**To:** Design team
**From:** Engineering manager
**Subject:** Kick-off, six-axis collaborative robot arm for camera work

Film and product studios want to repeat a camera move exactly, with the crew working beside the machine. We will build a six-axis collaborative robot arm for them and sell it through camera dealers, who also do the repairs. Plan on 2,000 arms a year.

**What it must do**
- Carry 5 kg, with the load's centre up to 80 mm in front of the tool flange.
- Reach 922 mm from the shoulder axis to the tool flange's centre line, and hold the load there, level, for a whole take.
- Turn every joint at 180°/s, and at least 140° each way from the straight arm where the mounting leaves room.
- Return to a position within ±0.05 mm.
- Weigh no more than 25 kg, so that two people can rig it.
- Hold its pose when power fails. The emergency stop must not depend on software.
- Stop on contact with a person, to ISO/TS 15066.
- Resist dust and splashes to IP54, with no cable outside the arm to catch on the set.
- Show its state to people on every side, and let the operator teach positions by hand at the tool.

**What it must fit**
- Our control cabinet: 48 V DC, 260 W in usual work, CAN and two stop lines.
- Tool side: ISO 9409-1-50-4-M6, with 24 V at 0.5 A or more for accessories.
- Table: four M8 bolts and two 8 mm dowels on a 132 mm circle.

**Cost and making**
This is a premium product, and quality comes before the last saving. We are a light-metal foundry and machine shop with our own assembly hall. We can pay for only a handful of large tools, and some heat treatment has to be bought out. A dealer must be able to change failed electronics with hand tools and without recalibrating the arm.

# The design

**What the stretched arm asks of each joint**

The worst steady case is the arm held level. I estimate 9.8 kg for the upper arm with its two joints, 1.2 kg for the forearm and 1.4 kg for each wrist joint. With the load on the flange's centre line the shoulder holds (9.8 × 0.21 + 1.2 × 0.6 + 2.8 × 0.82 + 6.8 × 0.92) × 9.81 = 111 N m. With the load 80 mm off the flange and the wrist bent to its worst angle, this becomes about 116 N m. The first wrist joint then carries 5 × 9.81 × 0.207 = 10 N m, and about 12 N m with the wrist's own mass.

**Two sizes of joint, three of each**

One size throughout would save tools. But a large joint weighs about 4.2 kg, and three of them in the wrist would add 2.8 × 9.81 × (0.82 + 0.82 + 0.92) = 70 N m at the shoulder. That makes 186 N m, beyond the gear chosen below. Six sizes would need six housing dies. So base, shoulder and elbow share a 116 mm unit, and the wrist joints share a 79 mm unit. Each unit is a T: its output is at one end, a cap at the other, and a side branch joins the neighbouring link.

**An arm that folds past itself**

With both links in one plane, an 86 mm and a 75 mm tube folded by 140° would collide more than 100 mm out from the elbow axis. I set the upper arm 138 mm to the side and bring the forearm back over the base axis, which leaves 57 mm between the tubes. The price is twist in the upper tube. With the tool turned sideways, the load's centre lies up to 216 mm from the tube's axis, which gives 5 × 9.81 × 0.216 = 10.6 N m. Wrist 2 still swings close to the upper arm's plane, so the elbow's range ends at 160°.

The lengths are 425 + 395 + 102 = 922 mm.

**Gears without play**

A planetary gear with 3 arcminutes of play would let the tool move 0.8 mm at full reach. Strain wave gears avoid that. At 100:1, 180°/s needs 3,000 rpm at the motor.

The large unit takes a size 25 gear. The standard kind lasts at 108 N m, which is too little for 116 N m. The high-torque kind gives 140 N m lasting and 204 N m peak. Its 2.4 N m motor delivers 2.4 × 100 × 0.7 = 168 N m at 70 % efficiency. The size 14 gear in the wrist gives 14 N m lasting, and its 0.42 N m motor about 25 N m at 60 %.

Each output runs in one crossed roller bearing. The large one is rated for a 258 N m moment, against about 117 N m at the base in steady use. If the shoulder's brake slips, the base bearing sees 250 N m or more. That is at its limit, so its static load must be worked out, then tested.

The brakes sit on the fast shaft, where 2.5 N m holds 250 N m at the output. They are friction discs, because a pin brake would let the camera drop by its play.

**One bus through hollow shafts**

If the drives stood in the cabinet, three motor, two brake and six encoder leads from each joint would make 66 wires through the base. Instead each joint has its drive board under its cap, and six wires carry power, CAN and the stop lines. Beyond the elbow there are ten thinner ones, since power is shared among three pairs. They run loose through a tube of 15 mm bore in the large joints and 8 mm in the small, and twist along the axis.

The same tube turns with the output and carries an encoder ring back to the reader beside the motor's ring. At 19 bits, one count is 2π × 922 / 524,288 = 0.011 mm at full reach.

One stop line is the only supply of brake coils and gate drivers. The other opens a buffer in their signals. Either stops the arm without a processor.

**Housings, links and foot**

A large housing milled from solid needs a block of 116 × 123 × 135 mm, over 5 kg of aluminium. Pressure die casting cannot free the branch, whose 107 mm hollow lies behind an 87 mm mouth. At 6,000 of each size a year, gravity die casting in A356 with two sand cores suits both, and the walls can be 3 mm. The gear's torque enters through a ribbed web, 12 mm thick in the large joint. With 8 mm I estimate 112 MPa at its rib roots at peak torque, and 170 MPa if base and shoulder brakes slip together. The stress falls at least in step with the ribs' height, so 12 mm brings these to 75 MPa and 170 × 8 / 12 = 113 MPa. The second is still above the roughly 90 MPa yield as cast, so the castings go out for T6 treatment. Base and elbow bend are cast the same way, which makes four large dies. The flat caps are pressure die cast, in two small dies.

The links are drawn 6061-T6 tubes. The upper one is 86 mm with a 4 mm wall, and 5 kg at full reach bends it enough to lower the tool by about 0.12 mm. A 60 mm tube of the same wall would give three times that. It is bonded to two turned collars in a jig that sets shoulder and elbow parallel. The forearm tube is 75 × 3 mm, bonded to the elbow bend. Its wrist end is screwed from outside, because the screws into the wrist joint cannot be reached once the tube is on.

The foot's 18 mm rim carries the M8 bolts in scallops, so the cone above can stay narrow.

**Tool head**

A round board inside lights a moulded ring through eight slots, visible all round. A 12 mm teaching button and an eight-pin M8 socket face opposite ways. Two dowels in one keyway bring the tool flange back to the same angle.

**Keeping the weather out**

A lip seal in each seam runs on the rim of the output flange, so the 0.8 mm seam does not set its squeeze. Under each cap a 1 mm NBR gasket is pressed to 0.8 mm, where the cap's lip meets metal.

**Building and repair**

Each joint is assembled, wired, run and calibrated alone. The arm then goes together from the base: first base joint, upper arm and forearm, then the wrist as one group, then tool head, caps and base cover. Coupling screws go in from the cap end through windows in the web. The drive board stands on three screws of its own, apart from the encoder reader, so changing it leaves the calibration alone. The calibration values must be stored off the board, which is not settled yet.

**Check against the brief**

*Load and reach:* met for gear torque and reach. The shoulder holds 116 N m of 140 and wrist 1 about 12 of 14. Reach is 922 mm. For a whole take the shoulder's motor must give up to 116 / (100 × 0.7) = 1.7 of its 2.4 N m in a closed housing, so its temperature is to be tested. Both loads exceed the gears' ratings for full life at 2,000 rpm, 87 and 10 N m. Constant work there would cut the large gear's life to about (87/116)³ = 0.42 of nominal. This stays open: life must be worked out from real takes, and I ask the engineering manager what life the studios need.

*Speed:* the ratio gives 180°/s at 3,000 rpm; to be tested under load.

*Travel:* met, with 160° at the elbow and 175° elsewhere, against 140°. There are no hard stops, so the controller must keep the ranges and keep the links off each other and the table.

*Mass:* met. Arm, tool head and base joint make 9.8 + 1.2 + 3 × 1.4 + 0.4 + 4.2 = 19.8 kg, and the foot brings this to about 21 kg of the 25 allowed.

*Repeatability, IP54 and 260 W:* to be tested.

*Contact to ISO/TS 15066:* missed at full speed. At full reach 180°/s is 2.9 m/s, where the load alone carries ½ × 5 × 2.9² = 21 J; the standard allows under 3 J. Contact is sensed from motor current, so gear friction limits how light a touch it feels. So the cabinet must hold every part of the arm to a safe speed limit, which a scanner lifts only while nobody is in reach. I set it at 0.25 m/s to begin with: if all 26 kg of arm and load moved that fast, they would carry ½ × 26 × 0.25² = 0.8 J. Contact tests must show whether hands need it lower still. Moves beside the crew become slower.

*Holding and stopping:* met by design. The large brakes hold 250 N m against 116, the small ones 30 against 12. If base and shoulder brakes slip together, I estimate 113 MPa in the web against a 200 MPa yield. A cracked web could drop the arm, so the slip test of the base bearing must prove the web too. Fatigue at the rib roots, from 75 MPa at every torque peak, must be worked out as well, and the ribs made higher if it is too much. The web's 12 mm add about 0.1 kg to the arm over 8 mm.

*Cables, state light and teaching:* met for cables and light. The teaching button is there, but how easily a hand leads the arm against gear friction is to be tested. The ring is green only, so it tells states apart by blinking. The cabinet's own cable plugs in at the foot.

*Cabinet, flange and table:* met. The bus takes 48 V, CAN and both stop lines. The flange has four M6 threads on 50 mm, the foot four M8 bolts and two 8 mm dowel holes on 132 mm. The accessory supply gives 24 V at 0.7 A, against 0.5 A. Its socket needs an angled plug, since a straight one can strike wrist 1.

*Dealer repair:* the drive boards need only hand tools, for four cap screws, three board screws and the plugs. The bus plugs from the hollow shaft must come back through the board's 12 mm hole, or be taken off their contacts, so this change is to be tested. It is missed for the encoder reader, since a new one means recalibrating its joint. I know no cheap cure, so I ask the engineering manager: may such an arm come back to us? The tool board lies under the tool flange, which goes back by its keyway; whether that needs recalibration is to be tested. A dead joint must be turned by hand to line up its coupling screws, with its brake released. At shoulder or elbow this drops the arm, so the repair instructions have the load taken off and a second person hold the wrist before the brake is released, with up to (111 − 5 × 9.81 × 0.92) / 0.82 = 80 N. The plugs in the base are reached only from below, with the arm unbolted.

*Cost:* not costed. Sharing two joint sizes keeps the large tools to four.

**Open points**

Still needed before release:
- Speed limit and scanner: to be set up in the cabinet.
- Contact tests of the speed limit, and the brake slip test of base bearing and web.
- Sums for web fatigue, the base bearing's static load and gear life, with the life needed.
- Tests of speed under load, motor temperature, leading by hand, repeatability, IP54 and 260 W, of changing a drive board, and of whether a new tool board needs recalibration.
- Calibration values: a place to store them off the drive boards.
- Encoder reader: the engineering manager's answer. The model that follows has no cure for it.

design.py (build123d, millimetres) builds the pieces and their assembly, and ends with product, the parts list, where each made piece names the folder of its shop programs. Its other words: bodies: what moves as one, the first standing still; joins: how the copies of a body hold; joints: a tree, each at 0 in the pose drawn; couples: gears, screws, belts and cables; order: each copy with the way it comes from, and how far; show: about six seconds of the product at work; stands: false if it is held, hung or bolted down; mounted: what a wall, door or bench holds; yearly: how many are made in a year; spec: the ratings, loads, sizes and flows of such a product; drives: what moves each axis; tools: tool points with their payload; unit: two parts of one bought reducer or screw; harnesses: wires and cables with their ends, holds and runs, cut to length; tolerances: datums, sizes and fits that matter, by piece. Part 1 of 3:

FILE: design.py
"""Six-axis collaborative robot arm: 5 kg payload, 922 mm reach, three large and three small joint units."""
import functools
import math

from build123d import *


# ---- Axes
SHOULDER_HEIGHT, UPPER_ARM, FOREARM = 152, 425, 395
BASE_TURN = 17
POSE = (15.5, -40.6, 100, -96, -1, -43)  # from the arm standing straight up
TRAVEL = (175, 175, 160, 175, 175, 175)  # each way from there
RATIO, SPEED, PAYLOAD = 100, 180, 5

# ---- Fits and fastenings
# Cap head screws are class 12.9. All threads but the earth screw's get thread lock, and the gear's flanges, the coupling faces, the forearm's sleeve, the base cover and the tool flange liquid gasket; neither is drawn
SLIP, BOND, SNUG, MATCH = 0.03, 0.06, 0.02, 0.01  # play on the diameter: pilots; glued seats; circular spline in its plate, and the tool head's pilots; gear on its output bearing, and the tool head's keyway
PRESS, TIGHT, RUBBER_GRIP, LIP_PRESS = 0.01, 0.03, 0.4, 0.3  # oversize: journals and the wave generator's seat; seats of the encoder rings; rubber in or on its seat; sealing lips
LEAD_IN, EDGE = 0.5, 0.3
STOCK, CAST_FILLET = 1.5, 1.5
CLEARANCE = {2: 2.4, 2.5: 2.9, 3: 3.4, 4: 4.5, 8: 9}
COUNTERBORE = {2: 4.3, 2.5: 5, 3: 6, 4: 7.5, 8: 16.5}  # M8 with an ISO 7089 washer
SCREW_HEAD = {2: (3.8, 1.5), 2.5: (4.5, 2), 3: (5.5, 2.5), 4: (7, 3), 8: (13, 6)}  # ISO 4762: head, key
SUNK_HEAD = {2.5: (5.6, 1.5), 3: (6.72, 2)}  # ISO 10642: head, key
PITCH = {2: 0.4, 2.5: 0.45, 3: 0.5, 4: 0.7, 6: 1, 12: 1, 20: 1.5}
TAP_LEAD = 1.55  # pitches of plain hole under a blind thread
DOWEL, DOWEL_LENGTH, DOWEL_DEPTH, DOWEL_HOLE = 3, 8, 5.5, 3.2  # dowels and pins are m6, set with retaining compound in holes reamed H7; drawn size on size
PIN, PIN_LENGTH, PIN_HOLE, PIN_ANGLES = 4, 10, 4.1, (45, 225)  # they keep the gear plate from turning on the web
PILOT_HEIGHT = 2

# ---- Common to both sizes of joint
SEAM, BLEND = 0.8, 5
SEAM_SEAL, SEAM_SEAL_WIDTH, SEAM_LIP_PRESS = 2, 2.5, 0.6  # its section, and how much smaller its lip is than the output flange
MARK_D, MARK_DEPTH, MARK_LENGTH = 2, 0.5, 3  # zero marks: with the arm straight up, a pair is in line at every seam
CAP_RIM, CAP_BEVEL, CAP_HEIGHT = 2.5, 5.1, 6
CAP_WALL, CAP_LIP, CAP_SCREW_SEAT, CAP_BOSS_LENGTH, CAP_THREAD = 2, 1, 2, 12, 8
CAP_SCREW_ANGLES = (45, 135, 225, 315)
GASKET, GASKET_ROOM = 1, 0.8  # free and under the seated cap
WINDOW_ARC, WINDOW_OVERRUN, WINDOW_SHIFT, NOTCH_RADIUS, SPOT_DEPTH = 11, 0.8, 0.1, 4, 1  # the driver's way to the coupling screws
BRIM_PILOT, FLANGE_HUB, CUP_WALL = 1.5, 9, 0.6
FLANGE_SCREW_SUNK, FLANGE_THREAD = 0.2, 4.5  # two sunk screws hold the output flange on the gear until the joint is coupled
KEEPER_ANGLES, BOARD_ANGLES = (90, 270), (60, 180, 300)
BRAKE_LEAD_ANGLE, ENCODER_LEAD_ANGLE = 225, 270
SLEEVE_DRAFT = 0.6  # on the diameter, for the plug of the core box
RETAINER, RETAINER_NIP, RETAINER_THREAD, RETAINER_SCREW, RETAINER_ANGLES = 2, 0.05, 2, 5, (0, 90, 180, 270)
WAVE_SPRING, BEARING_LIP = 1.4, 1.1
BRAKE_FLANGE, BRAKE_DISC, BRAKE_ARMATURE, BRAKE_GAP, BRAKE_POST = 1.5, 2.5, 2, 0.15, 2.4
PILLAR_FLATS, PILLAR_STUD, PILLAR_THREAD = 5.5, 6, 7
ENCODER_ROOM, ENCODER_FACE, READER_THICK, READ_HEAD, READER_SCREW = 5, 3.6, 1, 0.9, 8
# Each encoder ring stops on a pack of shims, 0.2 to 1.8 thick in steps of 0.1. It is chosen by gauging the ring's seat from the pillars' tops, for an air gap of 0.5 +-0.1.
SHIM = 1  # the pack is drawn as one ring of its mean thickness
TUBE_START, TUBE_BEARING_WIDTH = 2, 4
SHEET, BEND_RADIUS, TAB_WIDTH, TAB_HEIGHT, TIE_HEIGHT, TIE_WAIST, WIRE_HOLE = 2, 2, 8, 11, 7.5, 6, 16
SPACER, SPACER_D, BOARD_THICK, BOARD_HOLE, BOARD_NOTCH = 3, 6, 1.6, 12, 16
STANDOFF_D, STANDOFF_EAR, BOARD_SCREW = 4.2, 12, 6
GROMMET_WALL, GROMMET_LENGTH, GROMMET_LIP = 1, 4, 14


class Joint:
    """A joint unit's levels, from its coupling face (z = 0) toward its cap. The branch points along +x."""

    def __init__(s):
        s.branch_d = s.d - 1
        s.skirt = s.bore + 1
        s.flange_d, s.seal_seat = s.skirt - SEAM_SEAL, s.skirt + SEAM_SEAL
        s.flange_circle, s.flange_screws = (s.pilot + s.flange_d) / 2 - LEAD_IN, [a + 360 / s.count for a in (0, 180)]
        s.flange_countersink = SUNK_HEAD[s.keeper][0] + 2 * FLANGE_SCREW_SUNK
        s.holes = [(k + 0.5) * 360 / s.count for k in range(s.count)]
        s.spline_holes = [(k + 0.5) * 360 / s.spline_count for k in range(s.spline_count)]
        s.windows = [s.first_window + k * 360 / s.count for k in range(s.count)]
        s.pillars = [s.first_pillar + 120 * k for k in range(3)]
        s.z_roller = s.flange + s.brim
        s.z_heads = s.z_roller + s.roller_width
        s.z_keeper = s.flange + s.keeper_length + 0.5
        s.z_spline = s.z_heads + 1
        s.z_plate = s.z_spline + s.spline_width
        s.z_web = s.z_plate + s.plate
        s.z_spline_screw = s.z_web + PILOT_HEIGHT - s.screw - 0.3
        s.z_plate_screw = s.z_web + s.web - SPOT_DEPTH
        s.z_pocket = s.z_web + s.window_floor
        s.z_front_bearing = s.z_plate + s.bearing_setback
        s.z_retainer = s.z_front_bearing - RETAINER
        s.retainer_circle = s.bearing_d + 6.4
        s.z_stack = s.z_web + PILOT_HEIGHT + 1 + s.winding
        s.z_stack_end = s.z_stack + s.stack
        s.z_rotor, s.z_rotor_end = s.z_stack - 2, s.z_stack_end + 2
        s.z_bulkhead = s.z_stack_end + s.winding + 1.5
        s.z_rear_bearing = s.z_rotor_end + 1.5
        s.z_brake = s.z_rear_bearing + s.bearing_width + WAVE_SPRING + BEARING_LIP
        s.z_reader = s.z_brake + BRAKE_FLANGE + s.pillar
        s.z_encoder = s.z_reader - ENCODER_ROOM
        s.z_shaft_end = s.z_encoder - 2.8 - SHIM
        s.z_tube_step = s.z_encoder + 0.5 - SHIM
        s.z_rings = s.z_encoder + ENCODER_FACE
        s.z_tube_bearing = s.z_rings + 0.6
        s.z_tube_end = s.z_tube_bearing + TUBE_BEARING_WIDTH
        s.z_wire_plate = s.z_reader + READER_THICK
        s.z_board = s.z_wire_plate + SHEET + SPACER
        s.seat = s.journal - 0.5
        s.lead_radius = (s.stator + s.air_gap_d) / 4 - 0.3
        s.reader_d = s.pillar_circle + 8
        s.roller_d = s.brim_d + 2
        s.cable_way, s.tube_outside = s.tube_bore + 1, s.tube + s.tube_oversize
        s.window, s.window_circle = SCREW_HEAD[s.screw][0] + 1, s.circle - 2 * WINDOW_SHIFT


class Large(Joint):
    name = "Large"
    d, length, z_branch, branch = 116, 136, 73, 65
    cap_circle, cap_flat, cap_centre = 107, 101, 96
    seam_mark, branch_marks = 90, (0, 180)
    bore, web, sleeve, cap_boss = 110, 12, 91, 6.6
    circle, count, screw, screw_length, pilot, branch_flange = 102, 12, 4, 35, 90, 10  # coupling
    first_window, window_floor, rib, notch, motor_lead = 0, 2.5, 8.6, 17, 105
    plate_screw, plate_screw_length, plate_circle, plate_screws = 4, 20, 101, (15, 75, 105, 165, 195, 255, 285, 345)
    flange, tube, tube_oversize, tube_bore, keeper, keeper_length, flange_screw_length = 4, 19, 0.05, 15, 3, 20, 10
    tube_bearing, tube_journal, tube_bearing_d, tube_shim = "6703", 17, 23, 24
    v_ring, v_section, v_body, v_width = "VA-20", 4, 4.7, 6
    gear_size, teeth_d, brim, spline_d, spline_width, spline_circle, spline_count, spline_screw_length = 25, 63.5, 3, 85, 10, 77, 16, 20
    roller_bore, roller_circle, roller_width, roller, brim_d = 66, 88, 20, 3.2, 108
    plate, plate_d, register, bearing_setback = 7, 109, 88, 3
    stator, stack, winding, air_gap_d, rotor_bore, stator_rim, lead_hole = 85, 23, 5.5, 63, 51, 2.2, 8
    bearing, journal, bearing_d, bearing_width, inner_ring_d = "6805", 25, 37, 7, 28.8
    wave_strip, wave_free, wave_force = 0.5, 2.6, 60  # the rear bearing's wave spring
    shaft_bore, flats, shoulder, rotor_seat, hub_collar = 20, 23, 27.5, 28, 1.5
    brake_d, brake_torque, pillar, pillar_circle, first_pillar, encoder_d = 66, 2.5, 20, 74, 80, 48
    board_d, board_notch, riser, bundle = 98, 43, 49, 4.2
    motor_torque, gear_torques, rated, peak = 2.4, (87, 140, 204), 140, 200  # the gear: at 2000 rpm, lasting, peak


class Small(Joint):
    name = "Small"
    d, length, z_branch, branch = 79, 98, 53, 49
    cap_circle, cap_flat, cap_centre = 71.6, 68, 64
    seam_mark, branch_marks = 180, (0, 270)
    bore, web, sleeve, cap_boss = 72, 6, 56, 5.2
    circle, count, screw, screw_length, pilot, branch_flange = 64, 8, 3, 25, 54, 8  # coupling
    first_window, window_floor, rib, notch, motor_lead = 22.5, 4, 12, 13, 135
    plate_screw, plate_screw_length, plate_circle, plate_screws = 3, 12, 64, [a + b for a in (0, 90, 180, 270) for b in (-6, 6)]
    flange, tube, tube_oversize, tube_bore, keeper, keeper_length, flange_screw_length = 3, 11, 0.035, 8, 2.5, 16, 8
    tube_bearing, tube_journal, tube_bearing_d, tube_shim = "6700", 10, 15, 16
    v_ring, v_section, v_body, v_width = "VA-10", 3, 3.4, 4.5
    gear_size, teeth_d, brim, spline_d, spline_width, spline_circle, spline_count, spline_screw_length = 14, 35.6, 2.5, 50, 6, 44, 8, 16
    roller_bore, roller_circle, roller_width, roller, brim_d = 38, 52, 14, 2.6, 69
    plate, plate_d, register, bearing_setback = 4.5, 71.5, 53, 2
    stator, stack, winding, air_gap_d, rotor_bore, stator_rim, lead_hole = 50, 14, 4, 35, 26, 1.6, 6
    bearing, journal, bearing_d, bearing_width, inner_ring_d = "6803", 17, 26, 5, 19.9
    wave_strip, wave_free, wave_force = 0.35, 2.1, 40
    shaft_bore, flats, shoulder, rotor_seat, hub_collar = 12, 15, 19.5, 26, 0
    brake_d, brake_torque, pillar, pillar_circle, first_pillar, encoder_d = 34, 0.3, 16, 41, 90, 32
    board_d, board_notch, riser, bundle = 65, 27.5, 32, 3.7
    motor_torque, gear_torques, rated, peak = 0.42, (10, 14, 36), 14, 30


L, S = Large(), Small()

# ---- Base: +x toward the socket
FOOT_D, FOOT_RIM, FOOT_CONE_TOP, BASE_HEIGHT = 149, 18, 66, SHOULDER_HEIGHT - L.z_branch
FOOT_CIRCLE, FOOT_ANGLES, SCALLOP = 132, (45, 135, 225, 315), 24
SCALLOP_ROOT = 59
FOOT_BOLT_LENGTH, FOOT_WASHER = 30, 1.6
BASE_MARK = 180
FOOT_DOWEL, FOOT_DOWEL_DEPTH, FOOT_DOWEL_ANGLES, FOOT_SPOT = 8, 6, (90, 270), 1
TABLE_TOP = FOOT_BOLT_LENGTH - FOOT_WASHER - FOOT_RIM + FOOT_SPOT  # the mounting face, over the tips of the bolts
BASE_DRAFT = 1.5
BASE_NECK = L.d - 2 * math.tan(math.radians(BASE_DRAFT)) * (BASE_HEIGHT - FOOT_CONE_TOP)
FOOT_EDGE = 0.5
BASE_WALL, BASE_FLOOR, BASE_OPENING, BASE_COLUMN = 7, 11, 94, 34
COVER_D, COVER_SEAT, COVER_THICK, COVER_RECESS, COVER_CIRCLE, COVER_ANGLES = 112, 113, 1.5, 5, 103, (20, 110, 200, 290)
SOCKET_HEIGHT, SOCKET_FACE, SOCKET_SPOT, SOCKET_THREAD, SOCKET_WALL = 29, 65, 28, 20, 7
LUG_RADIUS, LUG_WIDTH, LUG_SPOT, TIE_LUG_ANGLES, EARTH_LUG_ANGLE = 30, 12, 9, (-10, 170), 60
TIE_POST, TIE_POST_STUD, EARTH_TAG, PLUG_HEIGHT, BUS_TIE_HEIGHT = 25, 4, 0.8, 20, 31

# ---- Upper arm and forearm
UPPER_TUBE, COLLAR_RIM, COLLAR_COVER_D, COLLAR_COVER_TOP, COLLAR_COVER_HEIGHT = 86, 8, 113, 103, 12
UPPER_WALL, UPPER_SEAT, COLLAR_SLEEVE, COLLAR_BORE, COLLAR_COVER_WALL, COLLAR_COVER_BORE = 4, 79, 32, 71, 2, 84.2
COLLAR_SCREW_SEAT = COLLAR_RIM - L.screw - 0.3
UPPER_TUBE_LENGTH = UPPER_ARM - 2 * (L.branch + COLLAR_RIM)
FORE_TUBE, ELBOW_END, FORE_RIM = 75, 62, 3
FORE_WALL, FORE_SEAT, FORE_SLEEVE, FORE_BORE, FORE_FLUTE = 3, 70, 24, 48, 7
FORE_TUBE_LENGTH = FOREARM - ELBOW_END - S.branch - FORE_RIM
ELBOW_WALL, ELBOW_FLANGE, ELBOW_THREAD = 4.5, 13, 10.5
FORE_SLIP, SLEEVE_SCREW_LEVEL, SLEEVE_SCREW_LENGTH, SLEEVE_SCREW_SUNK = 0.06, 12, 10, 0.2
SLEEVE_SCREW_ANGLES = (-90, -45, 0, 45, 90, 135)  # between the flutes; the wrist goes on one way only
ELBOW_MARKS = (0, 90)
ELBOW_ROWS = [  # round sections, each from the inside of the bend to its outside: (along the forearm, from the coupling face)
    ((57.5, 0), (-57.5, 0)), ((57.2, 7), (-55, 20)), ((56.2, 13), (-47.5, 41)), ((55.2, 18.5), (-34, 61.5)),
    ((55, 22.5), (-15, 79)), ((56.3, 25.4), (9, 92)), ((58.8, 27), (35, 100)), ((ELBOW_END, L.branch - FORE_TUBE / 2), (ELBOW_END, L.branch + FORE_TUBE / 2))]

# ---- Tool head: z from its seam toward the tool
RING_START, RING_END, HEAD_END, FLANGE_STEP, FLANGE_FACE = 9, 13, 39, 41, 47
TOOL_SPIGOT, TOOL_RECESS, TOOL_RECESS_DEPTH, TOOL_CIRCLE, TOOL_THREAD, TOOL_HOLE_DEPTH = 63, 31.5, 6.5, 50, 6, 10  # ISO 9409-1-50-4-M6
TOOL_ANGLES, TOOL_DOWEL_ANGLE = (45, 135, 225, 315), 90
HEAD_CIRCLE, HEAD_ANGLES, HEAD_COUNTERSINK = 71, [a + b for a in (0, 90, 180, 270) for b in (-18, 18)], SUNK_HEAD[2.5][0]
BUTTON_ANGLE, BUTTON_HEIGHT, BUTTON_THREAD, BUTTON_SPOT, BUTTON_FACE = 270, 25.5, 12, 15, 38
RING_WALL, LIGHT_SLOT, HEAD_BORE, HEAD_WELL, HEAD_FLOOR, HEAD_PILOT, FLANGE_BACK = 1.4, 8, 64, 58, 8.5, 3.5, 33
HEAD_THREAD, HEAD_SCREW_LENGTH, TOOL_BOARD_D, HEAD_MARK = 7.5, 35, 56, 90
KEY_ANGLE, KEY_CIRCLE, KEY_LEVEL, KEYWAY_END = 60, 68, 36, 36  # a dowel stands in the base and another lies in the flange's pilot; both enter one keyway in the body
TOOL_BOARD_LEVEL = HEAD_FLOOR + SPACER

UP = (Align.CENTER, Align.CENTER, Align.MIN)
DOWN = (Align.CENTER, Align.CENTER, Align.MAX)


# ---- Sketches and features that several pieces use
def on_circle(radius, angle, z=0):
    return (radius * math.cos(math.radians(angle)), radius * math.sin(math.radians(angle)), z)


def section(*corners):
    """Half section of a round piece, from corners (diameter, z). A third figure chamfers the corner or, if negative, rounds it."""
    with BuildSketch(Plane.XZ) as sketch:
        with BuildLine():
            Polyline([(c[0] / 2, c[1]) for c in corners], close=True)
        make_face()
        for d, z, size in (c for c in corners if len(c) == 3):
            corner = sketch.vertices().sort_by_distance((d / 2, z, 0))[0]
            chamfer(corner, size) if size > 0 else fillet(corner, -size)
    return sketch.sketch


def ring_section(bore, outside, z0, z1, edge=0):
    return section(*[c + ((edge,) if edge and c[0] else ()) for c in ((bore, z0), (outside, z0), (outside, z1), (bore, z1))])


def above(z):
    return Plane.XY.offset(z)


def below(z):
    return Plane((0, 0, z), x_dir=(1, 0, 0), z_dir=(0, 0, -1))


def beside(radius, angle, z):
    return Plane(on_circle(radius, angle, z), x_dir=on_circle(1, angle + 90), z_dir=on_circle(1, angle))


def holes(face, d, depth, circle=0, angles=(0,)):
    """Holes from a face into the piece that is being built."""
    with Locations(*[face.location * Pos(on_circle(circle / 2, a)) for a in angles]):
        Cylinder(d / 2, depth, align=DOWN, mode=Mode.SUBTRACT)


def coupling_face(s, face, pilot_depth, thread_depth):
    """What takes a joint's output flange: pilot bore, ring of threads and dowel hole."""
    revolve(face.location * section((0, 0), (s.pilot + 2 * EDGE, 0), (s.pilot, -EDGE), (s.pilot, -pilot_depth), (0, -pilot_depth)), Axis(face.origin, face.z_dir), mode=Mode.SUBTRACT)
    holes(face, s.screw, thread_depth, s.circle, s.holes)
    holes(face, DOWEL, DOWEL_DEPTH + 0.5, s.circle)


def break_rim(face, d, size=EDGE):
    """Chamfers the rim of a round end face, whatever the slope of the skin behind it."""
    revolve(face.location * section((d - 2 * size, 0), (d + 2 * size, 0), (d + 2 * size, -2 * size)), Axis(face.origin, face.z_dir), mode=Mode.SUBTRACT)


def zero_marks(face, d, angles):
    holes(face, MARK_D, MARK_LENGTH, d + MARK_D - 2 * MARK_DEPTH, angles)


def notches(z, root, width, radius, angles):
    """Notches that open outward from the radius root."""
    with BuildSketch(above(z)) as sketch:
        with Locations(*[Rot(0, 0, a) * Pos(root + 15, 0) for a in angles]):
            RectangleRounded(30, width, radius) if 2 * radius < width else SlotOverall(30, width)
    return sketch.sketch


# ---- Joint units: made pieces
@functools.cache
def housing_skin(s):
    with BuildPart() as skin:
        with Locations((0, 0, SEAM)):
            Cylinder(s.d / 2, s.length - SEAM, align=UP, rotation=(0, 0, 180))
        with BuildSketch(Plane((0, 0, s.z_branch), x_dir=(0, 0, 1), z_dir=(1, 0, 0))):
            Circle(s.branch_d / 2)
        extrude(amount=s.branch)
        fillet([e for e in skin.edges() if e.geom_type not in (GeomType.CIRCLE, GeomType.LINE)], BLEND)
    return skin.part


def cap_bosses(s, z):
    """Four noses that stand in from the wall and take the cap's screws."""
    with BuildSketch(above(z)) as sketch:
        with Locations(*[Rot(0, 0, a) * Pos(s.cap_circle / 2, 0) * Rot(0, 0, -45) * Pos(3, 3) for a in CAP_SCREW_ANGLES]):
            RectangleRounded(s.cap_boss + 6, s.cap_boss + 6, s.cap_boss / 2)
    return sketch.sketch


def windows(s, z):
    """The way of the coupling screws and their driver."""
    with BuildSketch(above(z)) as sketch:
        for a in s.windows:
            SlotArc(Edge.make_circle(s.window_circle / 2, start_angle=-WINDOW_ARC / 2, end_angle=WINDOW_ARC / 2), s.window, rotation=a)
    return sketch.sketch


@functools.cache
def housing_room(s):
    """The hollow as cast, round web, stator sleeve and bulkhead."""
    web, mouth, flange = s.z_web - STOCK, s.length - CAP_BOSS_LENGTH, s.branch - s.branch_flange
    seat, relief, hub, eye = s.stator - 2.2, s.stator - 1.8, s.bearing_d + 7, s.bearing_d - 6
    with BuildPart() as room:
        revolve(Rot(0, 0, 180) * section((0, -STOCK), (s.skirt - 2 * STOCK, -STOCK), (s.skirt - 2 * STOCK, s.z_web), (s.bore, s.z_web), (s.bore, s.length + STOCK), (0, s.length + STOCK)), Axis.Z)
        side = beside(0, 0, s.z_branch)
        revolve(side.location * section((0, 0), (s.bore - 3, 0), (s.bore - 3, flange, -CAST_FILLET), (s.pilot - 2 * STOCK, flange), (s.pilot - 2 * STOCK, s.branch + STOCK), (0, s.branch + STOCK)), Axis(side.origin, side.z_dir))
        extrude(cap_bosses(s, mouth), CAP_BOSS_LENGTH + STOCK, mode=Mode.SUBTRACT)
        revolve(section((2 * s.d, web), (2 * s.d, s.z_web + s.web), (s.bore, s.z_web + s.web), (s.bore, s.z_pocket),
                        (s.sleeve + SLEEVE_DRAFT, s.z_pocket, -CAST_FILLET), (s.sleeve, s.z_brake + STOCK, -2 * STOCK), (eye, s.z_brake + STOCK),
                        (eye, s.z_rear_bearing), (hub, s.z_rear_bearing), (hub + 2, s.z_bulkhead, -1), (relief, s.z_bulkhead, -1), (relief, s.z_stack_end - 0.5),
                        (seat, s.z_stack_end - 2), (seat - 3 * STOCK, web)), Axis.Z, mode=Mode.SUBTRACT)
        with BuildSketch(above(s.z_pocket)):  # ribs from sleeve to wall; the windows are milled through the web between them. Their fillets are not drawn
            with PolarLocations((s.bore + s.sleeve) / 4, s.count, s.first_window + 180 / s.count):
                Rectangle((s.bore - s.sleeve) / 2 + 2, s.rib)
        extrude(amount=s.web - s.window_floor, mode=Mode.SUBTRACT)
    return room.part


def housing(s):
    with BuildPart() as part:
        add(housing_skin(s))
        rims = part.edges().filter_by(GeomType.CIRCLE)
        chamfer(rims, EDGE)
        add(housing_room(s), mode=Mode.SUBTRACT)
        spring = s.z_brake - BEARING_LIP
        revolve(section((0, SEAM), (s.seal_seat + 2 * EDGE, SEAM), (s.seal_seat, SEAM + EDGE), (s.seal_seat, SEAM + SEAM_SEAL_WIDTH), (s.skirt, SEAM + SEAM_SEAL_WIDTH),
                        (s.skirt, s.z_web), (s.register, s.z_web, LEAD_IN), (s.register, s.z_web + PILOT_HEIGHT + 0.5), (s.stator, s.z_web + PILOT_HEIGHT + 0.5),
                        (s.stator, s.z_stack_end), (s.bearing_d + 2 * EDGE, s.z_stack_end), (s.bearing_d + 2 * EDGE, s.z_rear_bearing), (s.bearing_d, s.z_rear_bearing + EDGE), (s.bearing_d, spring),
                        (s.bearing_d - 4, spring), (s.bearing_d - 4, s.z_brake), (s.sleeve + 2, s.z_brake), (s.sleeve + 2, s.z_brake + 2 * STOCK), (0, s.z_brake + 2 * STOCK)),
                Axis.Z, mode=Mode.SUBTRACT)  # seal seat, gear room, register, stator seat, bearing seat and brake face
        extrude(windows(s, s.z_web), s.window_floor + WINDOW_OVERRUN, mode=Mode.SUBTRACT)
        holes(above(s.z_web + s.web), CLEARANCE[s.plate_screw], s.web, s.plate_circle, s.plate_screws)
        holes(above(s.z_web + s.web), PIN_HOLE, s.web, s.circle, PIN_ANGLES)
        holes(above(s.z_plate_screw + 4), COUNTERBORE[s.plate_screw], 4, s.plate_circle, s.plate_screws)
        holes(above(s.z_brake), 3, s.z_brake - s.z_bulkhead, s.pillar_circle, s.pillars)
        holes(above(s.z_brake), s.lead_hole, s.z_brake - s.z_bulkhead + 1, 2 * s.lead_radius, [s.motor_lead])
        holes(above(s.length), 2.5, CAP_THREAD, s.cap_circle, CAP_SCREW_ANGLES)
        face = beside(s.branch, 0, s.z_branch)
        coupling_face(s, face, PILOT_HEIGHT + 1, s.branch_flange + 2)
        zero_marks(face, s.branch_d, s.branch_marks)
        zero_marks(above(SEAM + MARK_LENGTH), s.d, [s.seam_mark])
    return part.part


def cap_section(s):
    """Its lip seats on the housing's rim, round the gasket."""
    inside, lip = s.cap_circle - s.cap_boss, s.d - 2 * CAP_LIP
    return section((0, CAP_HEIGHT - CAP_WALL), (inside - 8, CAP_HEIGHT - CAP_WALL, -CAST_FILLET), (inside, GASKET_ROOM), (lip, GASKET_ROOM), (lip, 0), (s.d, 0, EDGE), (s.d, CAP_RIM, -1),
                   (s.cap_flat, CAP_BEVEL), (s.cap_centre + 1, CAP_BEVEL), (s.cap_centre, CAP_HEIGHT, -0.5), (0, CAP_HEIGHT))


def cap(s):
    with BuildPart() as part:
        revolve(cap_section(s), Axis.Z)
        holes(above(CAP_HEIGHT), CLEARANCE[2.5], CAP_HEIGHT, s.cap_circle, CAP_SCREW_ANGLES)
        holes(above(CAP_HEIGHT), COUNTERBORE[2.5], CAP_HEIGHT - CAP_SCREW_SEAT, s.cap_circle, CAP_SCREW_ANGLES)
    return part.part


def cap_gasket(s):
    with BuildPart() as part:
        with BuildSketch():
            Circle(s.d)
            Circle(s.bore / 2 - 1.2, mode=Mode.SUBTRACT)
            add(cap_bosses(s, 0))
            Circle(s.d / 2 - CAP_LIP - 0.2, mode=Mode.INTERSECT)
        extrude(amount=GASKET)
        holes(above(GASKET), 2.7, GASKET, s.cap_circle, CAP_SCREW_ANGLES)
    return part.part


def output_flange(s):
    """The seam's seal runs on its rim."""
    pilot, top, hub = s.pilot - SLIP, s.flange + BRIM_PILOT, s.flange + FLANGE_HUB
    with BuildPart() as part:
        revolve(section((s.cable_way, -PILOT_HEIGHT), (pilot, -PILOT_HEIGHT, LEAD_IN), (pilot, 0), (s.flange_d, 0, LEAD_IN), (s.flange_d, s.flange, EDGE), (pilot, s.flange), (pilot, top, EDGE),
                        (s.tube + 6, top, -1), (s.tube + 6, hub, LEAD_IN), (s.tube, hub, LEAD_IN), (s.tube, TUBE_START), (s.cable_way, TUBE_START)), Axis.Z)
        holes(above(s.flange), CLEARANCE[s.screw], s.flange, s.circle, s.holes)
        holes(above(s.flange), DOWEL_HOLE, s.flange, s.circle)
        with Locations(*[Pos(on_circle(s.flange_circle / 2, a)) * below(0).location for a in s.flange_screws]):
            CounterSinkHole(CLEARANCE[s.keeper] / 2, s.flange_countersink / 2, s.flange, 90)
        holes(above(top), 3, top + PILOT_HEIGHT, s.teeth_d - 8, [180])  # grease port
    return part.part


def cable_tube(s):
    """Pressed into the output flange. The output encoder ring and the tube's bearing share one journal at its far end."""
    outside, journal = s.tube_outside, s.tube_journal + PRESS
    with BuildPart() as part:
        revolve(section((s.tube_bore, TUBE_START), (outside, TUBE_START, EDGE), (outside, s.z_tube_step), (journal, s.z_tube_step), (journal, s.z_tube_end, EDGE), (s.tube_bore, s.z_tube_end)), Axis.Z)
    return part.part


def tube_grommet(s):
    outside = s.cable_way + RUBBER_GRIP
    with BuildPart() as part:
        revolve(section((outside - 2.4, -GROMMET_LENGTH), (outside, -GROMMET_LENGTH, EDGE), (outside, 0), (s.tube + 1, 0), (s.tube + 1, GROMMET_WALL), (outside - 2.4, GROMMET_WALL, -0.8)), Axis.Z)
    return part.part


def gear_plate_section(s):
    front, back, register = s.z_plate - PILOT_HEIGHT, s.z_web + PILOT_HEIGHT, s.register - SLIP
    mouth, shoulder, recess = s.z_front_bearing + RETAINER_NIP, s.z_front_bearing + s.bearing_width, s.teeth_d + 3
    return section((s.bearing_d, mouth, EDGE), (recess, mouth), (recess, s.z_plate), (s.spline_d, s.z_plate), (s.spline_d, front, EDGE), (s.plate_d, front, EDGE),
                   (s.plate_d, s.z_web, EDGE), (register, s.z_web), (register, back, EDGE), (s.bearing_d + 3.6, back), (s.bearing_d + 3.6, shoulder + 1),
                   (s.bearing_d - 3, shoulder + 1), (s.bearing_d - 3, shoulder), (s.bearing_d, shoulder))


def bearing_retainer(s):
    """Clamps the front bearing's outer ring against the gear plate's shoulder."""
    with BuildPart() as part:
        revolve(ring_section(s.bearing_d - 3, s.retainer_circle + 4, 0, RETAINER), Axis.Z)
        holes(above(RETAINER), RETAINER_THREAD, RETAINER, s.retainer_circle, RETAINER_ANGLES)
    return part.part


def gear_plate(s):
    """Carries the circular spline and the front motor bearing, which takes the wave generator's thrust both ways."""
    front, back = s.z_plate - PILOT_HEIGHT, s.z_web + PILOT_HEIGHT
    with BuildPart() as part:
        revolve(gear_plate_section(s), Axis.Z)
        extrude(notches(front, s.circle / 2 - NOTCH_RADIUS, s.notch, NOTCH_RADIUS, s.windows), s.z_web - front, mode=Mode.SUBTRACT)
        holes(above(s.z_web), s.plate_screw, s.z_web - front, s.plate_circle, s.plate_screws)
        holes(above(back), CLEARANCE[RETAINER_THREAD], back - s.z_plate, s.retainer_circle, RETAINER_ANGLES)
        holes(above(s.z_retainer + RETAINER_SCREW + 5), COUNTERBORE[RETAINER_THREAD], 5, s.retainer_circle, RETAINER_ANGLES)
        holes(above(s.z_web), PIN, s.z_web - front, s.circle, PIN_ANGLES)
        holes(above(back), CLEARANCE[s.screw], back - s.z_plate, s.spline_circle, s.spline_holes)
        holes(above(back), COUNTERBORE[s.screw], back - s.z_spline_screw, s.spline_circle, s.spline_holes)
    return part.part


def motor_shaft(s, stock=0):
    """. stock: what is still to be ground off the journals and the seats of wave generator and encoder ring, in one holding."""
    seat, stop, front, rear = s.rotor_seat - BOND, s.z_rotor - s.hub_collar, s.z_front_bearing + s.bearing_width, s.z_rear_bearing + s.bearing_width
    journal, cam, end = s.journal + PRESS + stock, s.seat + PRESS + stock, s.seat - BOND + stock
    with BuildPart() as part:
        revolve(section((s.shaft_bore, s.z_spline), (cam, s.z_spline, LEAD_IN), (cam, s.z_front_bearing), (journal, s.z_front_bearing + LEAD_IN), (journal, front), (s.shoulder, front),
                        (s.shoulder, stop - 1), (s.rotor_seat + 2, stop - 1), (s.rotor_seat + 2, stop), (seat, stop), (seat, s.z_rotor_end - LEAD_IN), (seat - 0.4, s.z_rotor_end),
                        *([(s.shoulder, s.z_rotor_end)] if seat - s.shoulder > 1 else []), (s.shoulder, s.z_rear_bearing), (journal, s.z_rear_bearing), (journal, rear - LEAD_IN), (end, rear),
                        (end, s.z_shaft_end, LEAD_IN + stock / 2), (s.shaft_bore, s.z_shaft_end)), Axis.Z)
        for z0, z1 in ((s.z_spline, s.z_plate), (s.z_brake, s.z_shaft_end)):  # flats that drive the wave generator, and the brake disc with the encoder ring
            with Locations(*[(0, side * (s.flats / 2 + 1), z0) for side in (1, -1)]):
                Box(s.seat, 2, z1 - z0, align=UP, mode=Mode.SUBTRACT)
    return part.part


def make_rotor_hub():
    front, seat = L.z_rotor - L.hub_collar, L.rotor_bore - BOND
    with BuildPart() as part:
        revolve(section((L.rotor_seat, front, LEAD_IN), (L.rotor_bore + 3, front, EDGE), (L.rotor_bore + 3, L.z_rotor), (seat, L.z_rotor), (seat, L.z_rotor_end, LEAD_IN), (L.rotor_seat, L.z_rotor_end, EDGE)), Axis.Z)
    return part.part


def wire_plate(s):
    """Holds the cable tube's bearing, on which it is centred before its screws clamp it and the encoder reader to the pillars.
    The drive board stands on its clinched standoffs, and comes off without loosening either. The bus from the branch is tied to its tab."""
    outer = BEND_RADIUS + SHEET
    root = Pos(s.riser - s.bundle / 2 - outer, 0)
    with BuildPart() as part:
        with BuildSketch():
            Circle(s.reader_d / 2)
            with Locations(*[on_circle(s.pillar_circle / 2, a) for a in BOARD_ANGLES]):
                Circle(STANDOFF_EAR / 2)
            Circle(s.tube_bearing_d / 2, mode=Mode.SUBTRACT)
            with Locations(root):
                Rectangle(TAB_WIDTH, TAB_WIDTH, align=(Align.MAX, Align.CENTER))
        extrude(amount=SHEET)
        holes(above(SHEET), CLEARANCE[3], SHEET, s.pillar_circle, s.pillars)
        holes(above(SHEET), STANDOFF_D, SHEET, s.pillar_circle, BOARD_ANGLES)
        with BuildPart(mode=Mode.PRIVATE) as tab:
            with BuildSketch(Plane.YZ):
                Rectangle(TAB_WIDTH, SHEET, align=(Align.CENTER, Align.MIN))
            revolve(axis=Axis((0, 0, outer), (0, -1, 0)), revolution_arc=90)
            with Locations((outer - SHEET / 2, 0, outer)):
                Box(SHEET, TAB_WIDTH, TAB_HEIGHT - outer, align=UP)
            with Locations(*[(outer, side * TAB_WIDTH / 2, TIE_HEIGHT) for side in (1, -1)]):
                Box(4 * SHEET, TAB_WIDTH - TIE_WAIST, 3, mode=Mode.SUBTRACT)
        with Locations(root):
            add(tab.part)
    return part.part


def drive_board(s):
    """The bus's plugs pass its flat, the units' leads its deep notches, and the coupling screws the shallow ones."""
    with BuildPart() as part:
        revolve(ring_section(BOARD_HOLE, s.board_d, 0, BOARD_THICK), Axis.Z)
        split(bisect_by=Plane.YZ.offset(s.board_notch), keep=Keep.BOTTOM)
        extrude(notches(0, s.board_notch, BOARD_NOTCH, 2, (s.motor_lead, BRAKE_LEAD_ANGLE, ENCODER_LEAD_ANGLE)), BOARD_THICK, mode=Mode.SUBTRACT)
        extrude(windows(s, 0), BOARD_THICK, mode=Mode.SUBTRACT)
        holes(above(BOARD_THICK), CLEARANCE[3], BOARD_THICK, s.pillar_circle, BOARD_ANGLES)
    return part.part


def make_large_housing(): return housing(L)
def make_small_housing(): return housing(S)
def make_large_cap(): return cap(L)
def make_small_cap(): return cap(S)
def make_large_cap_gasket(): return cap_gasket(L)
def make_small_cap_gasket(): return cap_gasket(S)
def make_large_output_flange(): return output_flange(L)
def make_small_output_flange(): return output_flange(S)
def make_large_cable_tube(): return cable_tube(L)
def make_small_cable_tube(): return cable_tube(S)
def make_large_tube_grommet(): return tube_grommet(L)
def make_small_tube_grommet(): return tube_grommet(S)
def make_large_gear_plate(): return gear_plate(L)
def make_small_gear_plate(): return gear_plate(S)
def make_large_motor_shaft(): return motor_shaft(L)
def make_small_motor_shaft(): return motor_shaft(S)
def make_large_wire_plate(): return wire_plate(L)
def make_small_wire_plate(): return wire_plate(S)
def make_large_bearing_retainer(): return bearing_retainer(L)
def make_small_bearing_retainer(): return bearing_retainer(S)
def make_large_drive_board(): return drive_board(L)
def make_small_drive_board(): return drive_board(S)


# ---- Base
@functools.cache
def base_skin():
    slope = 2 * math.tan(math.radians(BASE_DRAFT))
    with BuildPart() as skin:
        revolve(section((0, -STOCK), (FOOT_D + slope * STOCK, -STOCK), (FOOT_D - slope * FOOT_RIM, FOOT_RIM, -6), (L.d, FOOT_CONE_TOP, -6),
                        (L.d - slope * (BASE_HEIGHT + STOCK - FOOT_CONE_TOP), BASE_HEIGHT + STOCK), (0, BASE_HEIGHT + STOCK)), Axis.Z)
        with BuildPart(mode=Mode.SUBTRACT) as scallops:
            extrude(notches(FOOT_RIM, SCALLOP_ROOT, SCALLOP, SCALLOP / 2, FOOT_ANGLES), FOOT_CONE_TOP - FOOT_RIM + 2, taper=-1)
            fillet(scallops.edges().group_by(Axis.Z)[0], CAST_FILLET)
    return skin.part


@functools.cache
def base_room():
    wide, neck, top = FOOT_D - 2 * BASE_WALL - 1, L.bore - 3, BASE_HEIGHT - L.branch_flange
    with BuildPart() as room:
        revolve(section((0, -STOCK), (BASE_OPENING, -STOCK), (BASE_OPENING, BASE_FLOOR), (wide, BASE_FLOOR, -3), (wide, FOOT_RIM - 1), (neck, FOOT_CONE_TOP - 5), (neck, top, -CAST_FILLET),
                        (L.pilot - 2 * STOCK, top), (L.pilot - 2 * STOCK, BASE_HEIGHT + STOCK), (0, BASE_HEIGHT + STOCK)), Axis.Z)
        holes(above(FOOT_CONE_TOP), BASE_COLUMN, FOOT_CONE_TOP, 2 * SCALLOP_ROOT + SCALLOP, FOOT_ANGLES)  # walls behind the bolts
        holes(beside(FOOT_D / 2, 0, SOCKET_HEIGHT), SOCKET_SPOT + 6, FOOT_D / 2 - SOCKET_FACE + SOCKET_WALL)
        with BuildSketch(above(COVER_RECESS - STOCK)):
            with Locations(*[Rot(0, 0, a) * Pos(LUG_RADIUS + 10, 0) for a in (*TIE_LUG_ANGLES, EARTH_LUG_ANGLE)]):
                SlotCenterToCenter(20, LUG_WIDTH)
        extrude(amount=BASE_FLOOR - COVER_RECESS + STOCK, mode=Mode.SUBTRACT)
    return room.part


def make_base():
    with BuildPart() as part:
        add(base_skin())
        Cylinder(FOOT_D, BASE_HEIGHT, align=UP, mode=Mode.INTERSECT)
        break_rim(below(0), FOOT_D, FOOT_EDGE)
        break_rim(above(BASE_HEIGHT), BASE_NECK)
        holes(beside(FOOT_D / 2, 0, SOCKET_HEIGHT), SOCKET_SPOT, FOOT_D / 2 - SOCKET_FACE)
        chamfer(part.edges(Select.LAST).filter_by(GeomType.BSPLINE), EDGE)
        add(base_room(), mode=Mode.SUBTRACT)
        coupling_face(L, above(BASE_HEIGHT), PILOT_HEIGHT + 1, L.branch_flange + 2)
        holes(above(FOOT_RIM), CLEARANCE[8], FOOT_RIM, FOOT_CIRCLE, FOOT_ANGLES)
        holes(above(BASE_HEIGHT), COUNTERBORE[8], BASE_HEIGHT - FOOT_RIM + FOOT_SPOT, FOOT_CIRCLE, FOOT_ANGLES)
        zero_marks(above(BASE_HEIGHT), L.branch_d, [BASE_MARK])
        holes(below(0), FOOT_DOWEL, FOOT_DOWEL_DEPTH, FOOT_CIRCLE, FOOT_DOWEL_ANGLES)
        revolve(section((0, 0), (COVER_SEAT + 2 * FOOT_EDGE, 0), (COVER_SEAT, FOOT_EDGE), (COVER_SEAT, COVER_RECESS), (0, COVER_RECESS)), Axis.Z, mode=Mode.SUBTRACT)
        holes(above(BASE_FLOOR), 3, BASE_FLOOR, COVER_CIRCLE, COVER_ANGLES)
        holes(above(BASE_FLOOR), LUG_SPOT, FOOT_SPOT, 2 * LUG_RADIUS, [*TIE_LUG_ANGLES, EARTH_LUG_ANGLE])
        holes(above(BASE_FLOOR), 3, BASE_FLOOR, 2 * LUG_RADIUS, TIE_LUG_ANGLES)
        holes(above(BASE_FLOOR), 4, BASE_FLOOR, 2 * LUG_RADIUS, [EARTH_LUG_ANGLE])
        holes(beside(SOCKET_FACE, 0, SOCKET_HEIGHT), SOCKET_THREAD, SOCKET_WALL)
    return part.part


def make_base_cover():
    with BuildPart() as part:
        Cylinder(COVER_D / 2, COVER_THICK, align=UP)
        holes(above(COVER_THICK), CLEARANCE[3], COVER_THICK, COVER_CIRCLE, COVER_ANGLES)
    return part.part


# ---- Upper arm and forearm
def link_tube(d, wall, length, seat, seat_length):
    with BuildPart() as part:
        revolve(section((seat, 0, LEAD_IN), (d, 0, EDGE), (d, length, EDGE), (seat, length, LEAD_IN), (seat, length - seat_length - 1), (d - 2 * wall, length - seat_length - 2),
                        (d - 2 * wall, seat_length + 2), (seat, seat_length + 1)), Axis.Z)
    return part.part


def make_upper_arm_tube(): return link_tube(UPPER_TUBE, UPPER_WALL, UPPER_TUBE_LENGTH, UPPER_SEAT, COLLAR_SLEEVE)
def plain_forearm_tube(): return link_tube(FORE_TUBE, FORE_WALL, FORE_TUBE_LENGTH, FORE_SEAT, FORE_SLEEVE)


def sleeve_screw_faces(radius, z):
    return [beside(radius, a, z) for a in SLEEVE_SCREW_ANGLES]


def make_forearm_tube():
    """Bonded on the elbow bend; the wrist's flange is screwed into its other end."""
    with BuildPart() as part:
        add(plain_forearm_tube())
        with Locations(*sleeve_screw_faces(FORE_TUBE / 2, SLEEVE_SCREW_LEVEL)):
            CounterSinkHole(CLEARANCE[3] / 2, SUNK_HEAD[3][0] / 2 + SLEEVE_SCREW_SUNK, 2 * FORE_WALL, 90)
    return part.part


def make_upper_arm_collar():
    pilot, sleeve, end = L.pilot - SLIP, UPPER_SEAT - 2 * BOND, COLLAR_RIM + COLLAR_SLEEVE
    with BuildPart() as part:
        revolve(section((COLLAR_BORE, -PILOT_HEIGHT, 1), (pilot, -PILOT_HEIGHT, LEAD_IN), (pilot, 0), (L.branch_d, 0, EDGE), (L.branch_d, COLLAR_RIM, LEAD_IN), (sleeve, COLLAR_RIM),
                        (sleeve, end, 1), (COLLAR_BORE, end, 1)), Axis.Z)
        holes(above(COLLAR_RIM), CLEARANCE[L.screw], COLLAR_RIM, L.circle, L.holes)
        holes(above(COLLAR_RIM), COUNTERBORE[L.screw], COLLAR_RIM - COLLAR_SCREW_SEAT, L.circle, L.holes)
        holes(above(COLLAR_RIM), DOWEL_HOLE, COLLAR_RIM, L.circle)
    return part.part


def make_collar_cover():
    """Grips the tube, and slides down over the collar's screws."""
    grip, wall, high = COLLAR_COVER_BORE, COLLAR_COVER_WALL, COLLAR_COVER_HEIGHT
    with BuildPart() as part:
        revolve(section((COLLAR_COVER_D - 2 * wall, 0), (COLLAR_COVER_D, 0), (COLLAR_COVER_TOP, high, -3), (grip, high, -0.5), (grip, 3, LEAD_IN), (UPPER_TUBE + 2 * wall - 0.5, 3),
                        (UPPER_TUBE + 2 * wall, high - wall, -1), (COLLAR_COVER_TOP - 2.6, high - wall, -1)), Axis.Z)
    return part.part


def elbow_loft(wall):
    circles = []
    for inner, outer in ELBOW_ROWS:
        a, b = Vector(inner[0], 0, inner[1]), Vector(outer[0], 0, outer[1])
        circles.append(Wire.make_circle((a - b).length / 2 - wall, Plane((a + b) / 2, x_dir=a - b, z_dir=(a - b).cross(Vector(0, 1, 0)))))
    return Solid.make_loft(circles)


ELBOW_OUTLET = Plane((ELBOW_END, 0, L.branch), x_dir=(0, 0, -1), z_dir=(1, 0, 0))
FOREARM_AXIS = Axis(ELBOW_OUTLET.origin, ELBOW_OUTLET.z_dir)


@functools.cache
def elbow_room():
    with BuildPart() as room:
        add(elbow_loft(ELBOW_WALL))
        split(bisect_by=above(ELBOW_FLANGE))
        revolve(ring_section(0, L.pilot - 2 * STOCK, -STOCK, ELBOW_FLANGE), Axis.Z)
        split(bisect_by=ELBOW_OUTLET.offset(-ELBOW_WALL), keep=Keep.BOTTOM)
        revolve(ELBOW_OUTLET.location * ring_section(0, FORE_SEAT - 2 * ELBOW_WALL, -2 * ELBOW_WALL, FORE_SLEEVE + STOCK), FOREARM_AXIS)
    return room.part


def make_elbow_bend():
    with BuildPart() as part:
        add(elbow_loft(0))
        break_rim(below(0), L.branch_d)
        break_rim(ELBOW_OUTLET, FORE_TUBE)
        revolve(ELBOW_OUTLET.location * section((0, 0), (FORE_SEAT - 2 * BOND, 0), (FORE_SEAT - 2 * BOND, FORE_SLEEVE, 1), (0, FORE_SLEEVE)), FOREARM_AXIS)
        add(elbow_room(), mode=Mode.SUBTRACT)
        chamfer(part.faces().sort_by(Axis.X)[-1].inner_wires()[0].edges(), LEAD_IN)
        coupling_face(L, below(0), PILOT_HEIGHT + 1, ELBOW_THREAD)
        zero_marks(above(MARK_LENGTH), L.branch_d, ELBOW_MARKS)
    return part.part


def make_forearm_flange():
    pilot, sleeve, end = S.pilot - SLIP, FORE_SEAT - FORE_SLIP, FORE_RIM + FORE_SLEEVE
    with BuildPart() as part:
        revolve(section((FORE_BORE, -PILOT_HEIGHT, 1), (pilot, -PILOT_HEIGHT, LEAD_IN), (pilot, 0), (S.branch_d - 2 * EDGE, 0), (S.branch_d - 2 * EDGE, LEAD_IN), (FORE_TUBE, FORE_RIM), (sleeve, FORE_RIM),
                        (sleeve, end, 1), (FORE_BORE, end, 1)), Axis.Z)
        extrude(notches(FORE_RIM, (S.circle - FORE_FLUTE) / 2, FORE_FLUTE, FORE_FLUTE / 2, S.holes), FORE_SLEEVE, mode=Mode.SUBTRACT)
        holes(above(FORE_RIM), CLEARANCE[S.screw], FORE_RIM, S.circle, S.holes)
        holes(below(0), DOWEL_HOLE, DOWEL + 0.5, S.circle)
        for face in sleeve_screw_faces(FORE_SEAT / 2, FORE_RIM + SLEEVE_SCREW_LEVEL):
            holes(face, 3, (FORE_SEAT - FORE_BORE) / 2 + 1)
    return part.part

# ---- Tool head
def make_tool_head_base():
    seat, pilot, top = S.d - 2 * RING_WALL - 0.3, HEAD_BORE - SNUG, RING_END + HEAD_PILOT
    with BuildPart() as part:
        revolve(section((WIRE_HOLE, 0), (S.d, 0, EDGE), (S.d, RING_START), (seat, RING_START), (seat, RING_END, EDGE), (pilot, RING_END), (pilot, top, EDGE), (HEAD_WELL, top, EDGE),
                        (HEAD_WELL, HEAD_FLOOR), (WIRE_HOLE, HEAD_FLOOR, LEAD_IN)), Axis.Z)
        coupling_face(S, below(0), PILOT_HEIGHT + 0.3, HEAD_THREAD)
        extrude(notches(RING_START, HEAD_WELL / 2 - 5, LIGHT_SLOT, 3.5, range(0, 360, 45)), top - RING_START, mode=Mode.SUBTRACT)  # light ways
        holes(above(RING_END), 2.5, CAP_THREAD + 1, HEAD_CIRCLE, HEAD_ANGLES)
        holes(above(HEAD_FLOOR), 3, HEAD_FLOOR, S.pillar_circle, BOARD_ANGLES)
        holes(above(RING_END), DOWEL, DOWEL_DEPTH + 0.5, KEY_CIRCLE, [KEY_ANGLE])
        zero_marks(above(MARK_LENGTH), S.d, [HEAD_MARK])
    return part.part


def make_light_ring():
    high, bore = RING_END - RING_START - 0.15, S.d - 2 * RING_WALL
    with BuildPart() as part:
        revolve(section((bore + 0.1, 0), (S.d, 0), (S.d - 0.1, high), (bore, high)), Axis.Z)
    return part.part


def make_tool_head_body():
    with BuildPart() as part:
        revolve(ring_section(HEAD_BORE, S.d, RING_END, HEAD_END, EDGE), Axis.Z)
        holes(above(HEAD_END), CLEARANCE[2.5], HEAD_END - RING_END, HEAD_CIRCLE, HEAD_ANGLES)
        with Locations(Rot(0, 0, KEY_ANGLE) * Pos(KEYWAY_END / 2, 0, RING_END)):
            Box(KEYWAY_END, DOWEL + MATCH, HEAD_END - RING_END, align=UP, mode=Mode.SUBTRACT)
        for angle in (BUTTON_ANGLE, BUTTON_ANGLE - 180):  # the second takes the tool socket
            holes(beside(S.d / 2, angle, BUTTON_HEIGHT), BUTTON_SPOT, S.d / 2 - BUTTON_FACE)
            holes(beside(S.d / 2, angle, BUTTON_HEIGHT), BUTTON_THREAD, S.d / 4)
    return part.part


FLANGE_KEY = beside((HEAD_BORE - SNUG) / 2, KEY_ANGLE, KEY_LEVEL)


def make_tool_flange():
    pilot, floor = HEAD_BORE - SNUG, FLANGE_FACE - TOOL_RECESS_DEPTH
    with BuildPart() as part:
        revolve(section((0, FLANGE_BACK), (pilot, FLANGE_BACK, LEAD_IN), (pilot, HEAD_END), (S.d, HEAD_END, EDGE), (S.d, FLANGE_STEP, EDGE), (TOOL_SPIGOT, FLANGE_STEP), (TOOL_SPIGOT, FLANGE_FACE, LEAD_IN),
                        (TOOL_RECESS, FLANGE_FACE, EDGE), (TOOL_RECESS, floor), (0, floor)), Axis.Z)
        with Locations(*[on_circle(TOOL_CIRCLE / 2, a, FLANGE_FACE) for a in (*TOOL_ANGLES, TOOL_DOWEL_ANGLE)]):
            CounterSinkHole(TOOL_THREAD / 2, TOOL_THREAD / 2 + EDGE, TOOL_HOLE_DEPTH, 90)
        holes(FLANGE_KEY, DOWEL, DOWEL_DEPTH + 0.5)
        with Locations(*[on_circle(HEAD_CIRCLE / 2, a, FLANGE_STEP) for a in HEAD_ANGLES]):
            CounterSinkHole(CLEARANCE[2.5] / 2, HEAD_COUNTERSINK / 2, FLANGE_STEP - HEAD_END, 90)
    return part.part


def make_tool_board():
    with BuildPart() as part:
        revolve(ring_section(BOARD_HOLE, TOOL_BOARD_D, 0, BOARD_THICK), Axis.Z)
        holes(above(BOARD_THICK), CLEARANCE[3], BOARD_THICK, S.pillar_circle, BOARD_ANGLES)
    return part.part


# ---- Bought units of a joint
def shaft_opening(s, z, play=BOND):
    with BuildSketch(above(z)) as sketch:
        Circle((s.seat - BOND + play) / 2)
        Rectangle(2 * s.seat, s.flats + BOND, mode=Mode.INTERSECT)
    return sketch.sketch


def make_flexspline(s):
    cup, mouth = s.teeth_d - 0.2, s.z_plate - 0.5  # the cup is drawn round, and its fine teeth as smooth faces
    with BuildPart() as part:
        revolve(section((s.pilot, s.flange, EDGE), (s.brim_d - MATCH, s.flange), (s.brim_d - MATCH, s.z_roller, EDGE), (cup, s.z_roller, -1), (cup, mouth), (cup - 2 * CUP_WALL, mouth),
                        (cup - 2 * CUP_WALL, s.z_roller - CUP_WALL, -1 - CUP_WALL), (s.pilot, s.z_roller - CUP_WALL)), Axis.Z)
        holes(above(s.z_roller), CLEARANCE[s.screw], s.brim, s.circle, s.holes)
        holes(above(s.z_roller), s.keeper, s.brim, s.circle, KEEPER_ANGLES)
        holes(above(s.z_roller), CLEARANCE[s.keeper], s.brim, s.flange_circle, s.flange_screws)
    return part.part


def make_circular_spline(s):
    with BuildPart() as part:
        revolve(ring_section(s.teeth_d, s.spline_d - SNUG, s.z_spline, s.z_plate, LEAD_IN), Axis.Z)
        revolve(ring_section(s.teeth_d + 0.4, s.roller_bore - MATCH, s.z_spline - PILOT_HEIGHT, s.z_spline + 1, EDGE), Axis.Z)  # spigot in the output bearing's inner ring
        holes(above(s.z_plate), CLEARANCE[s.screw], s.spline_width, s.spline_circle, s.spline_holes)
    return part.part


def make_wave_generator(s):
    """Centred by the shaft's ground seat, driven by its flats, and pressed on with retaining compound against the gear's thrust."""
    cam, back, race, ball = s.teeth_d - 0.3 - 2 * CUP_WALL, s.z_plate - 0.5, 0.82 * s.teeth_d, 0.07 * s.teeth_d
    with BuildPart() as part:
        revolve(section((0, s.z_spline), (cam, s.z_spline, LEAD_IN), (cam, back), (s.inner_ring_d, back), (s.inner_ring_d, s.z_front_bearing), (s.seat, s.z_front_bearing), (s.seat, back), (0, back)), Axis.Z)
        extrude(shaft_opening(s, s.z_spline), s.spline_width, mode=Mode.SUBTRACT)
        revolve(ring_section(race - 0.8 * ball, race + 0.8 * ball, s.z_spline, s.z_spline + s.spline_width / 2), Axis.Z, mode=Mode.SUBTRACT)  # between the races of the flexible bearing
    return part.part


def make_roller_outer_ring(s):
    track, middle, seal = s.roller_circle + 0.5, s.z_roller + s.roller_width / 2 - 1, s.roller_circle + 5.5
    with BuildPart() as part:
        revolve(section((track, s.z_roller), (s.brim_d, s.z_roller), (s.brim_d, s.z_roller - BRIM_PILOT), (s.roller_d, s.z_roller - BRIM_PILOT, EDGE),  # the rim centres the flexspline
                        (s.roller_d, s.z_heads, EDGE), (seal, s.z_heads), (seal, s.z_heads - s.brim), (track, s.z_heads - s.brim),
                        (track, middle + s.roller - 0.2), (s.roller_circle + 2 * s.roller + 0.1, middle), (track, middle - s.roller + 0.2)), Axis.Z)
        holes(above(s.z_heads), CLEARANCE[s.screw], s.roller_width, s.circle, s.holes)
        holes(above(s.z_heads), CLEARANCE[s.keeper], s.roller_width, s.circle, KEEPER_ANGLES)
        holes(above(s.z_keeper + s.keeper), COUNTERBORE[s.keeper], s.keeper, s.circle, KEEPER_ANGLES)
        holes(above(s.z_roller + FLANGE_THREAD), s.keeper, FLANGE_THREAD, s.flange_circle, s.flange_screws)
    return part.part


def make_roller_inner_ring(s):
    track, middle = s.roller_circle - 0.5, s.z_roller + s.roller_width / 2 - 1
    with BuildPart() as part:  # the row of crossed rollers is drawn as one ridge
        revolve(section((s.roller_bore, s.z_roller + 1, EDGE), (track, s.z_roller + 1), (track, middle - s.roller - 0.25), (s.roller_circle + 2 * s.roller, middle), (track, middle + s.roller + 0.25),
                        (track, s.z_spline, EDGE), (s.roller_bore, s.z_spline, EDGE)), Axis.Z)
        holes(above(s.z_spline), s.screw, 9, s.spline_circle, s.spline_holes)
    return part.part


def make_lip_seal(s):
    lip, outside, front = s.roller_circle - 0.5 - LIP_PRESS, s.roller_circle + 5.5 + RUBBER_GRIP / 2, s.z_heads - s.brim
    with BuildPart() as part:
        revolve(section((lip, front + 0.5), (lip + 1.4, front + 0.5), (lip + 2.6, s.z_heads - 0.8), (outside - 1.8, s.z_heads - 0.8), (outside - 1.8, front), (outside, front), (outside, s.z_heads),
                        (lip + 1.2, s.z_heads), (lip, front + 1)), Axis.Z)
    return part.part


def make_seam_seal(s):
    """Pressed into the housing's mouth. Its greased lip faces outward and runs on the output flange's rim, so the seam's width has no say in its squeeze."""
    lip, outside, back = s.flange_d - SEAM_LIP_PRESS, s.seal_seat + RUBBER_GRIP / 2, SEAM + SEAM_SEAL_WIDTH
    with BuildPart() as part:
        revolve(section((lip, SEAM + 0.6), (lip + 1.4, SEAM + 0.4), (lip + 2.4, back - 0.7), (outside - 1.6, back - 0.7), (outside - 1.6, SEAM), (outside, SEAM), (outside, back),
                        (lip + 1.4, back), (lip, SEAM + 1)), Axis.Z)
    return part.part


def make_v_ring(s):
    """Keeps the gear's grease out of the hollow shaft, and so off brake and encoders."""
    bore, outside, back = s.tube - RUBBER_GRIP, s.tube + 2 * s.v_section, s.z_spline - s.v_width
    hinge, root, tip = s.tube + 0.8 * s.v_section, back + s.v_body, s.z_spline + LIP_PRESS
    with BuildPart() as part:  # drawn stretched onto the cable tube
        revolve(section((bore, back), (outside, back), (outside, root - 0.8), (hinge, root - 0.8), (outside + 1.2, tip - 0.7), (outside + 0.6, tip), (hinge - 1, root), (bore, root)), Axis.Z)
    return part.part


def make_stator(s):
    with BuildPart() as part:
        revolve(ring_section(s.air_gap_d, s.stator - BOND, s.z_stack, s.z_stack_end, EDGE), Axis.Z)
        with Locations((0, 0, s.z_stack)), PolarLocations(s.air_gap_d / 2, 18):
            Box(2.4, 1.2, s.stack, align=UP, mode=Mode.SUBTRACT)  # slot mouths
    return part.part


def make_windings(s):
    with BuildPart() as part:
        for z in (s.z_stack - s.winding, s.z_stack_end):
            revolve(ring_section(s.air_gap_d + 2.6, s.stator - 2 * s.stator_rim, z, z + s.winding, 1), Axis.Z)
        with Locations((0, 0, s.z_stack - s.winding), (0, 0, s.z_stack_end + s.winding)), PolarLocations(s.lead_radius, 18, 10):
            Box(s.stator / 6, 1, s.winding, mode=Mode.SUBTRACT)  # between the coils
    return part.part


def make_rotor(s):
    outside = s.air_gap_d - 1.2
    with BuildPart() as part:
        revolve(section((s.rotor_bore, s.z_rotor, EDGE), (outside, s.z_rotor), (outside, s.z_rotor_end), (s.rotor_bore, s.z_rotor_end, EDGE)), Axis.Z)
        with Locations((0, 0, s.z_rotor)), PolarLocations(outside / 2, 20):
            Box(4, 0.5, s.z_rotor_end - s.z_rotor, align=UP, mode=Mode.SUBTRACT)  # between the magnets
    return part.part


def plain_ring(bore, outside, high, edge=0):
    with BuildPart() as part:
        revolve(ring_section(bore, outside, 0, high, edge), Axis.Z)
    return part.part
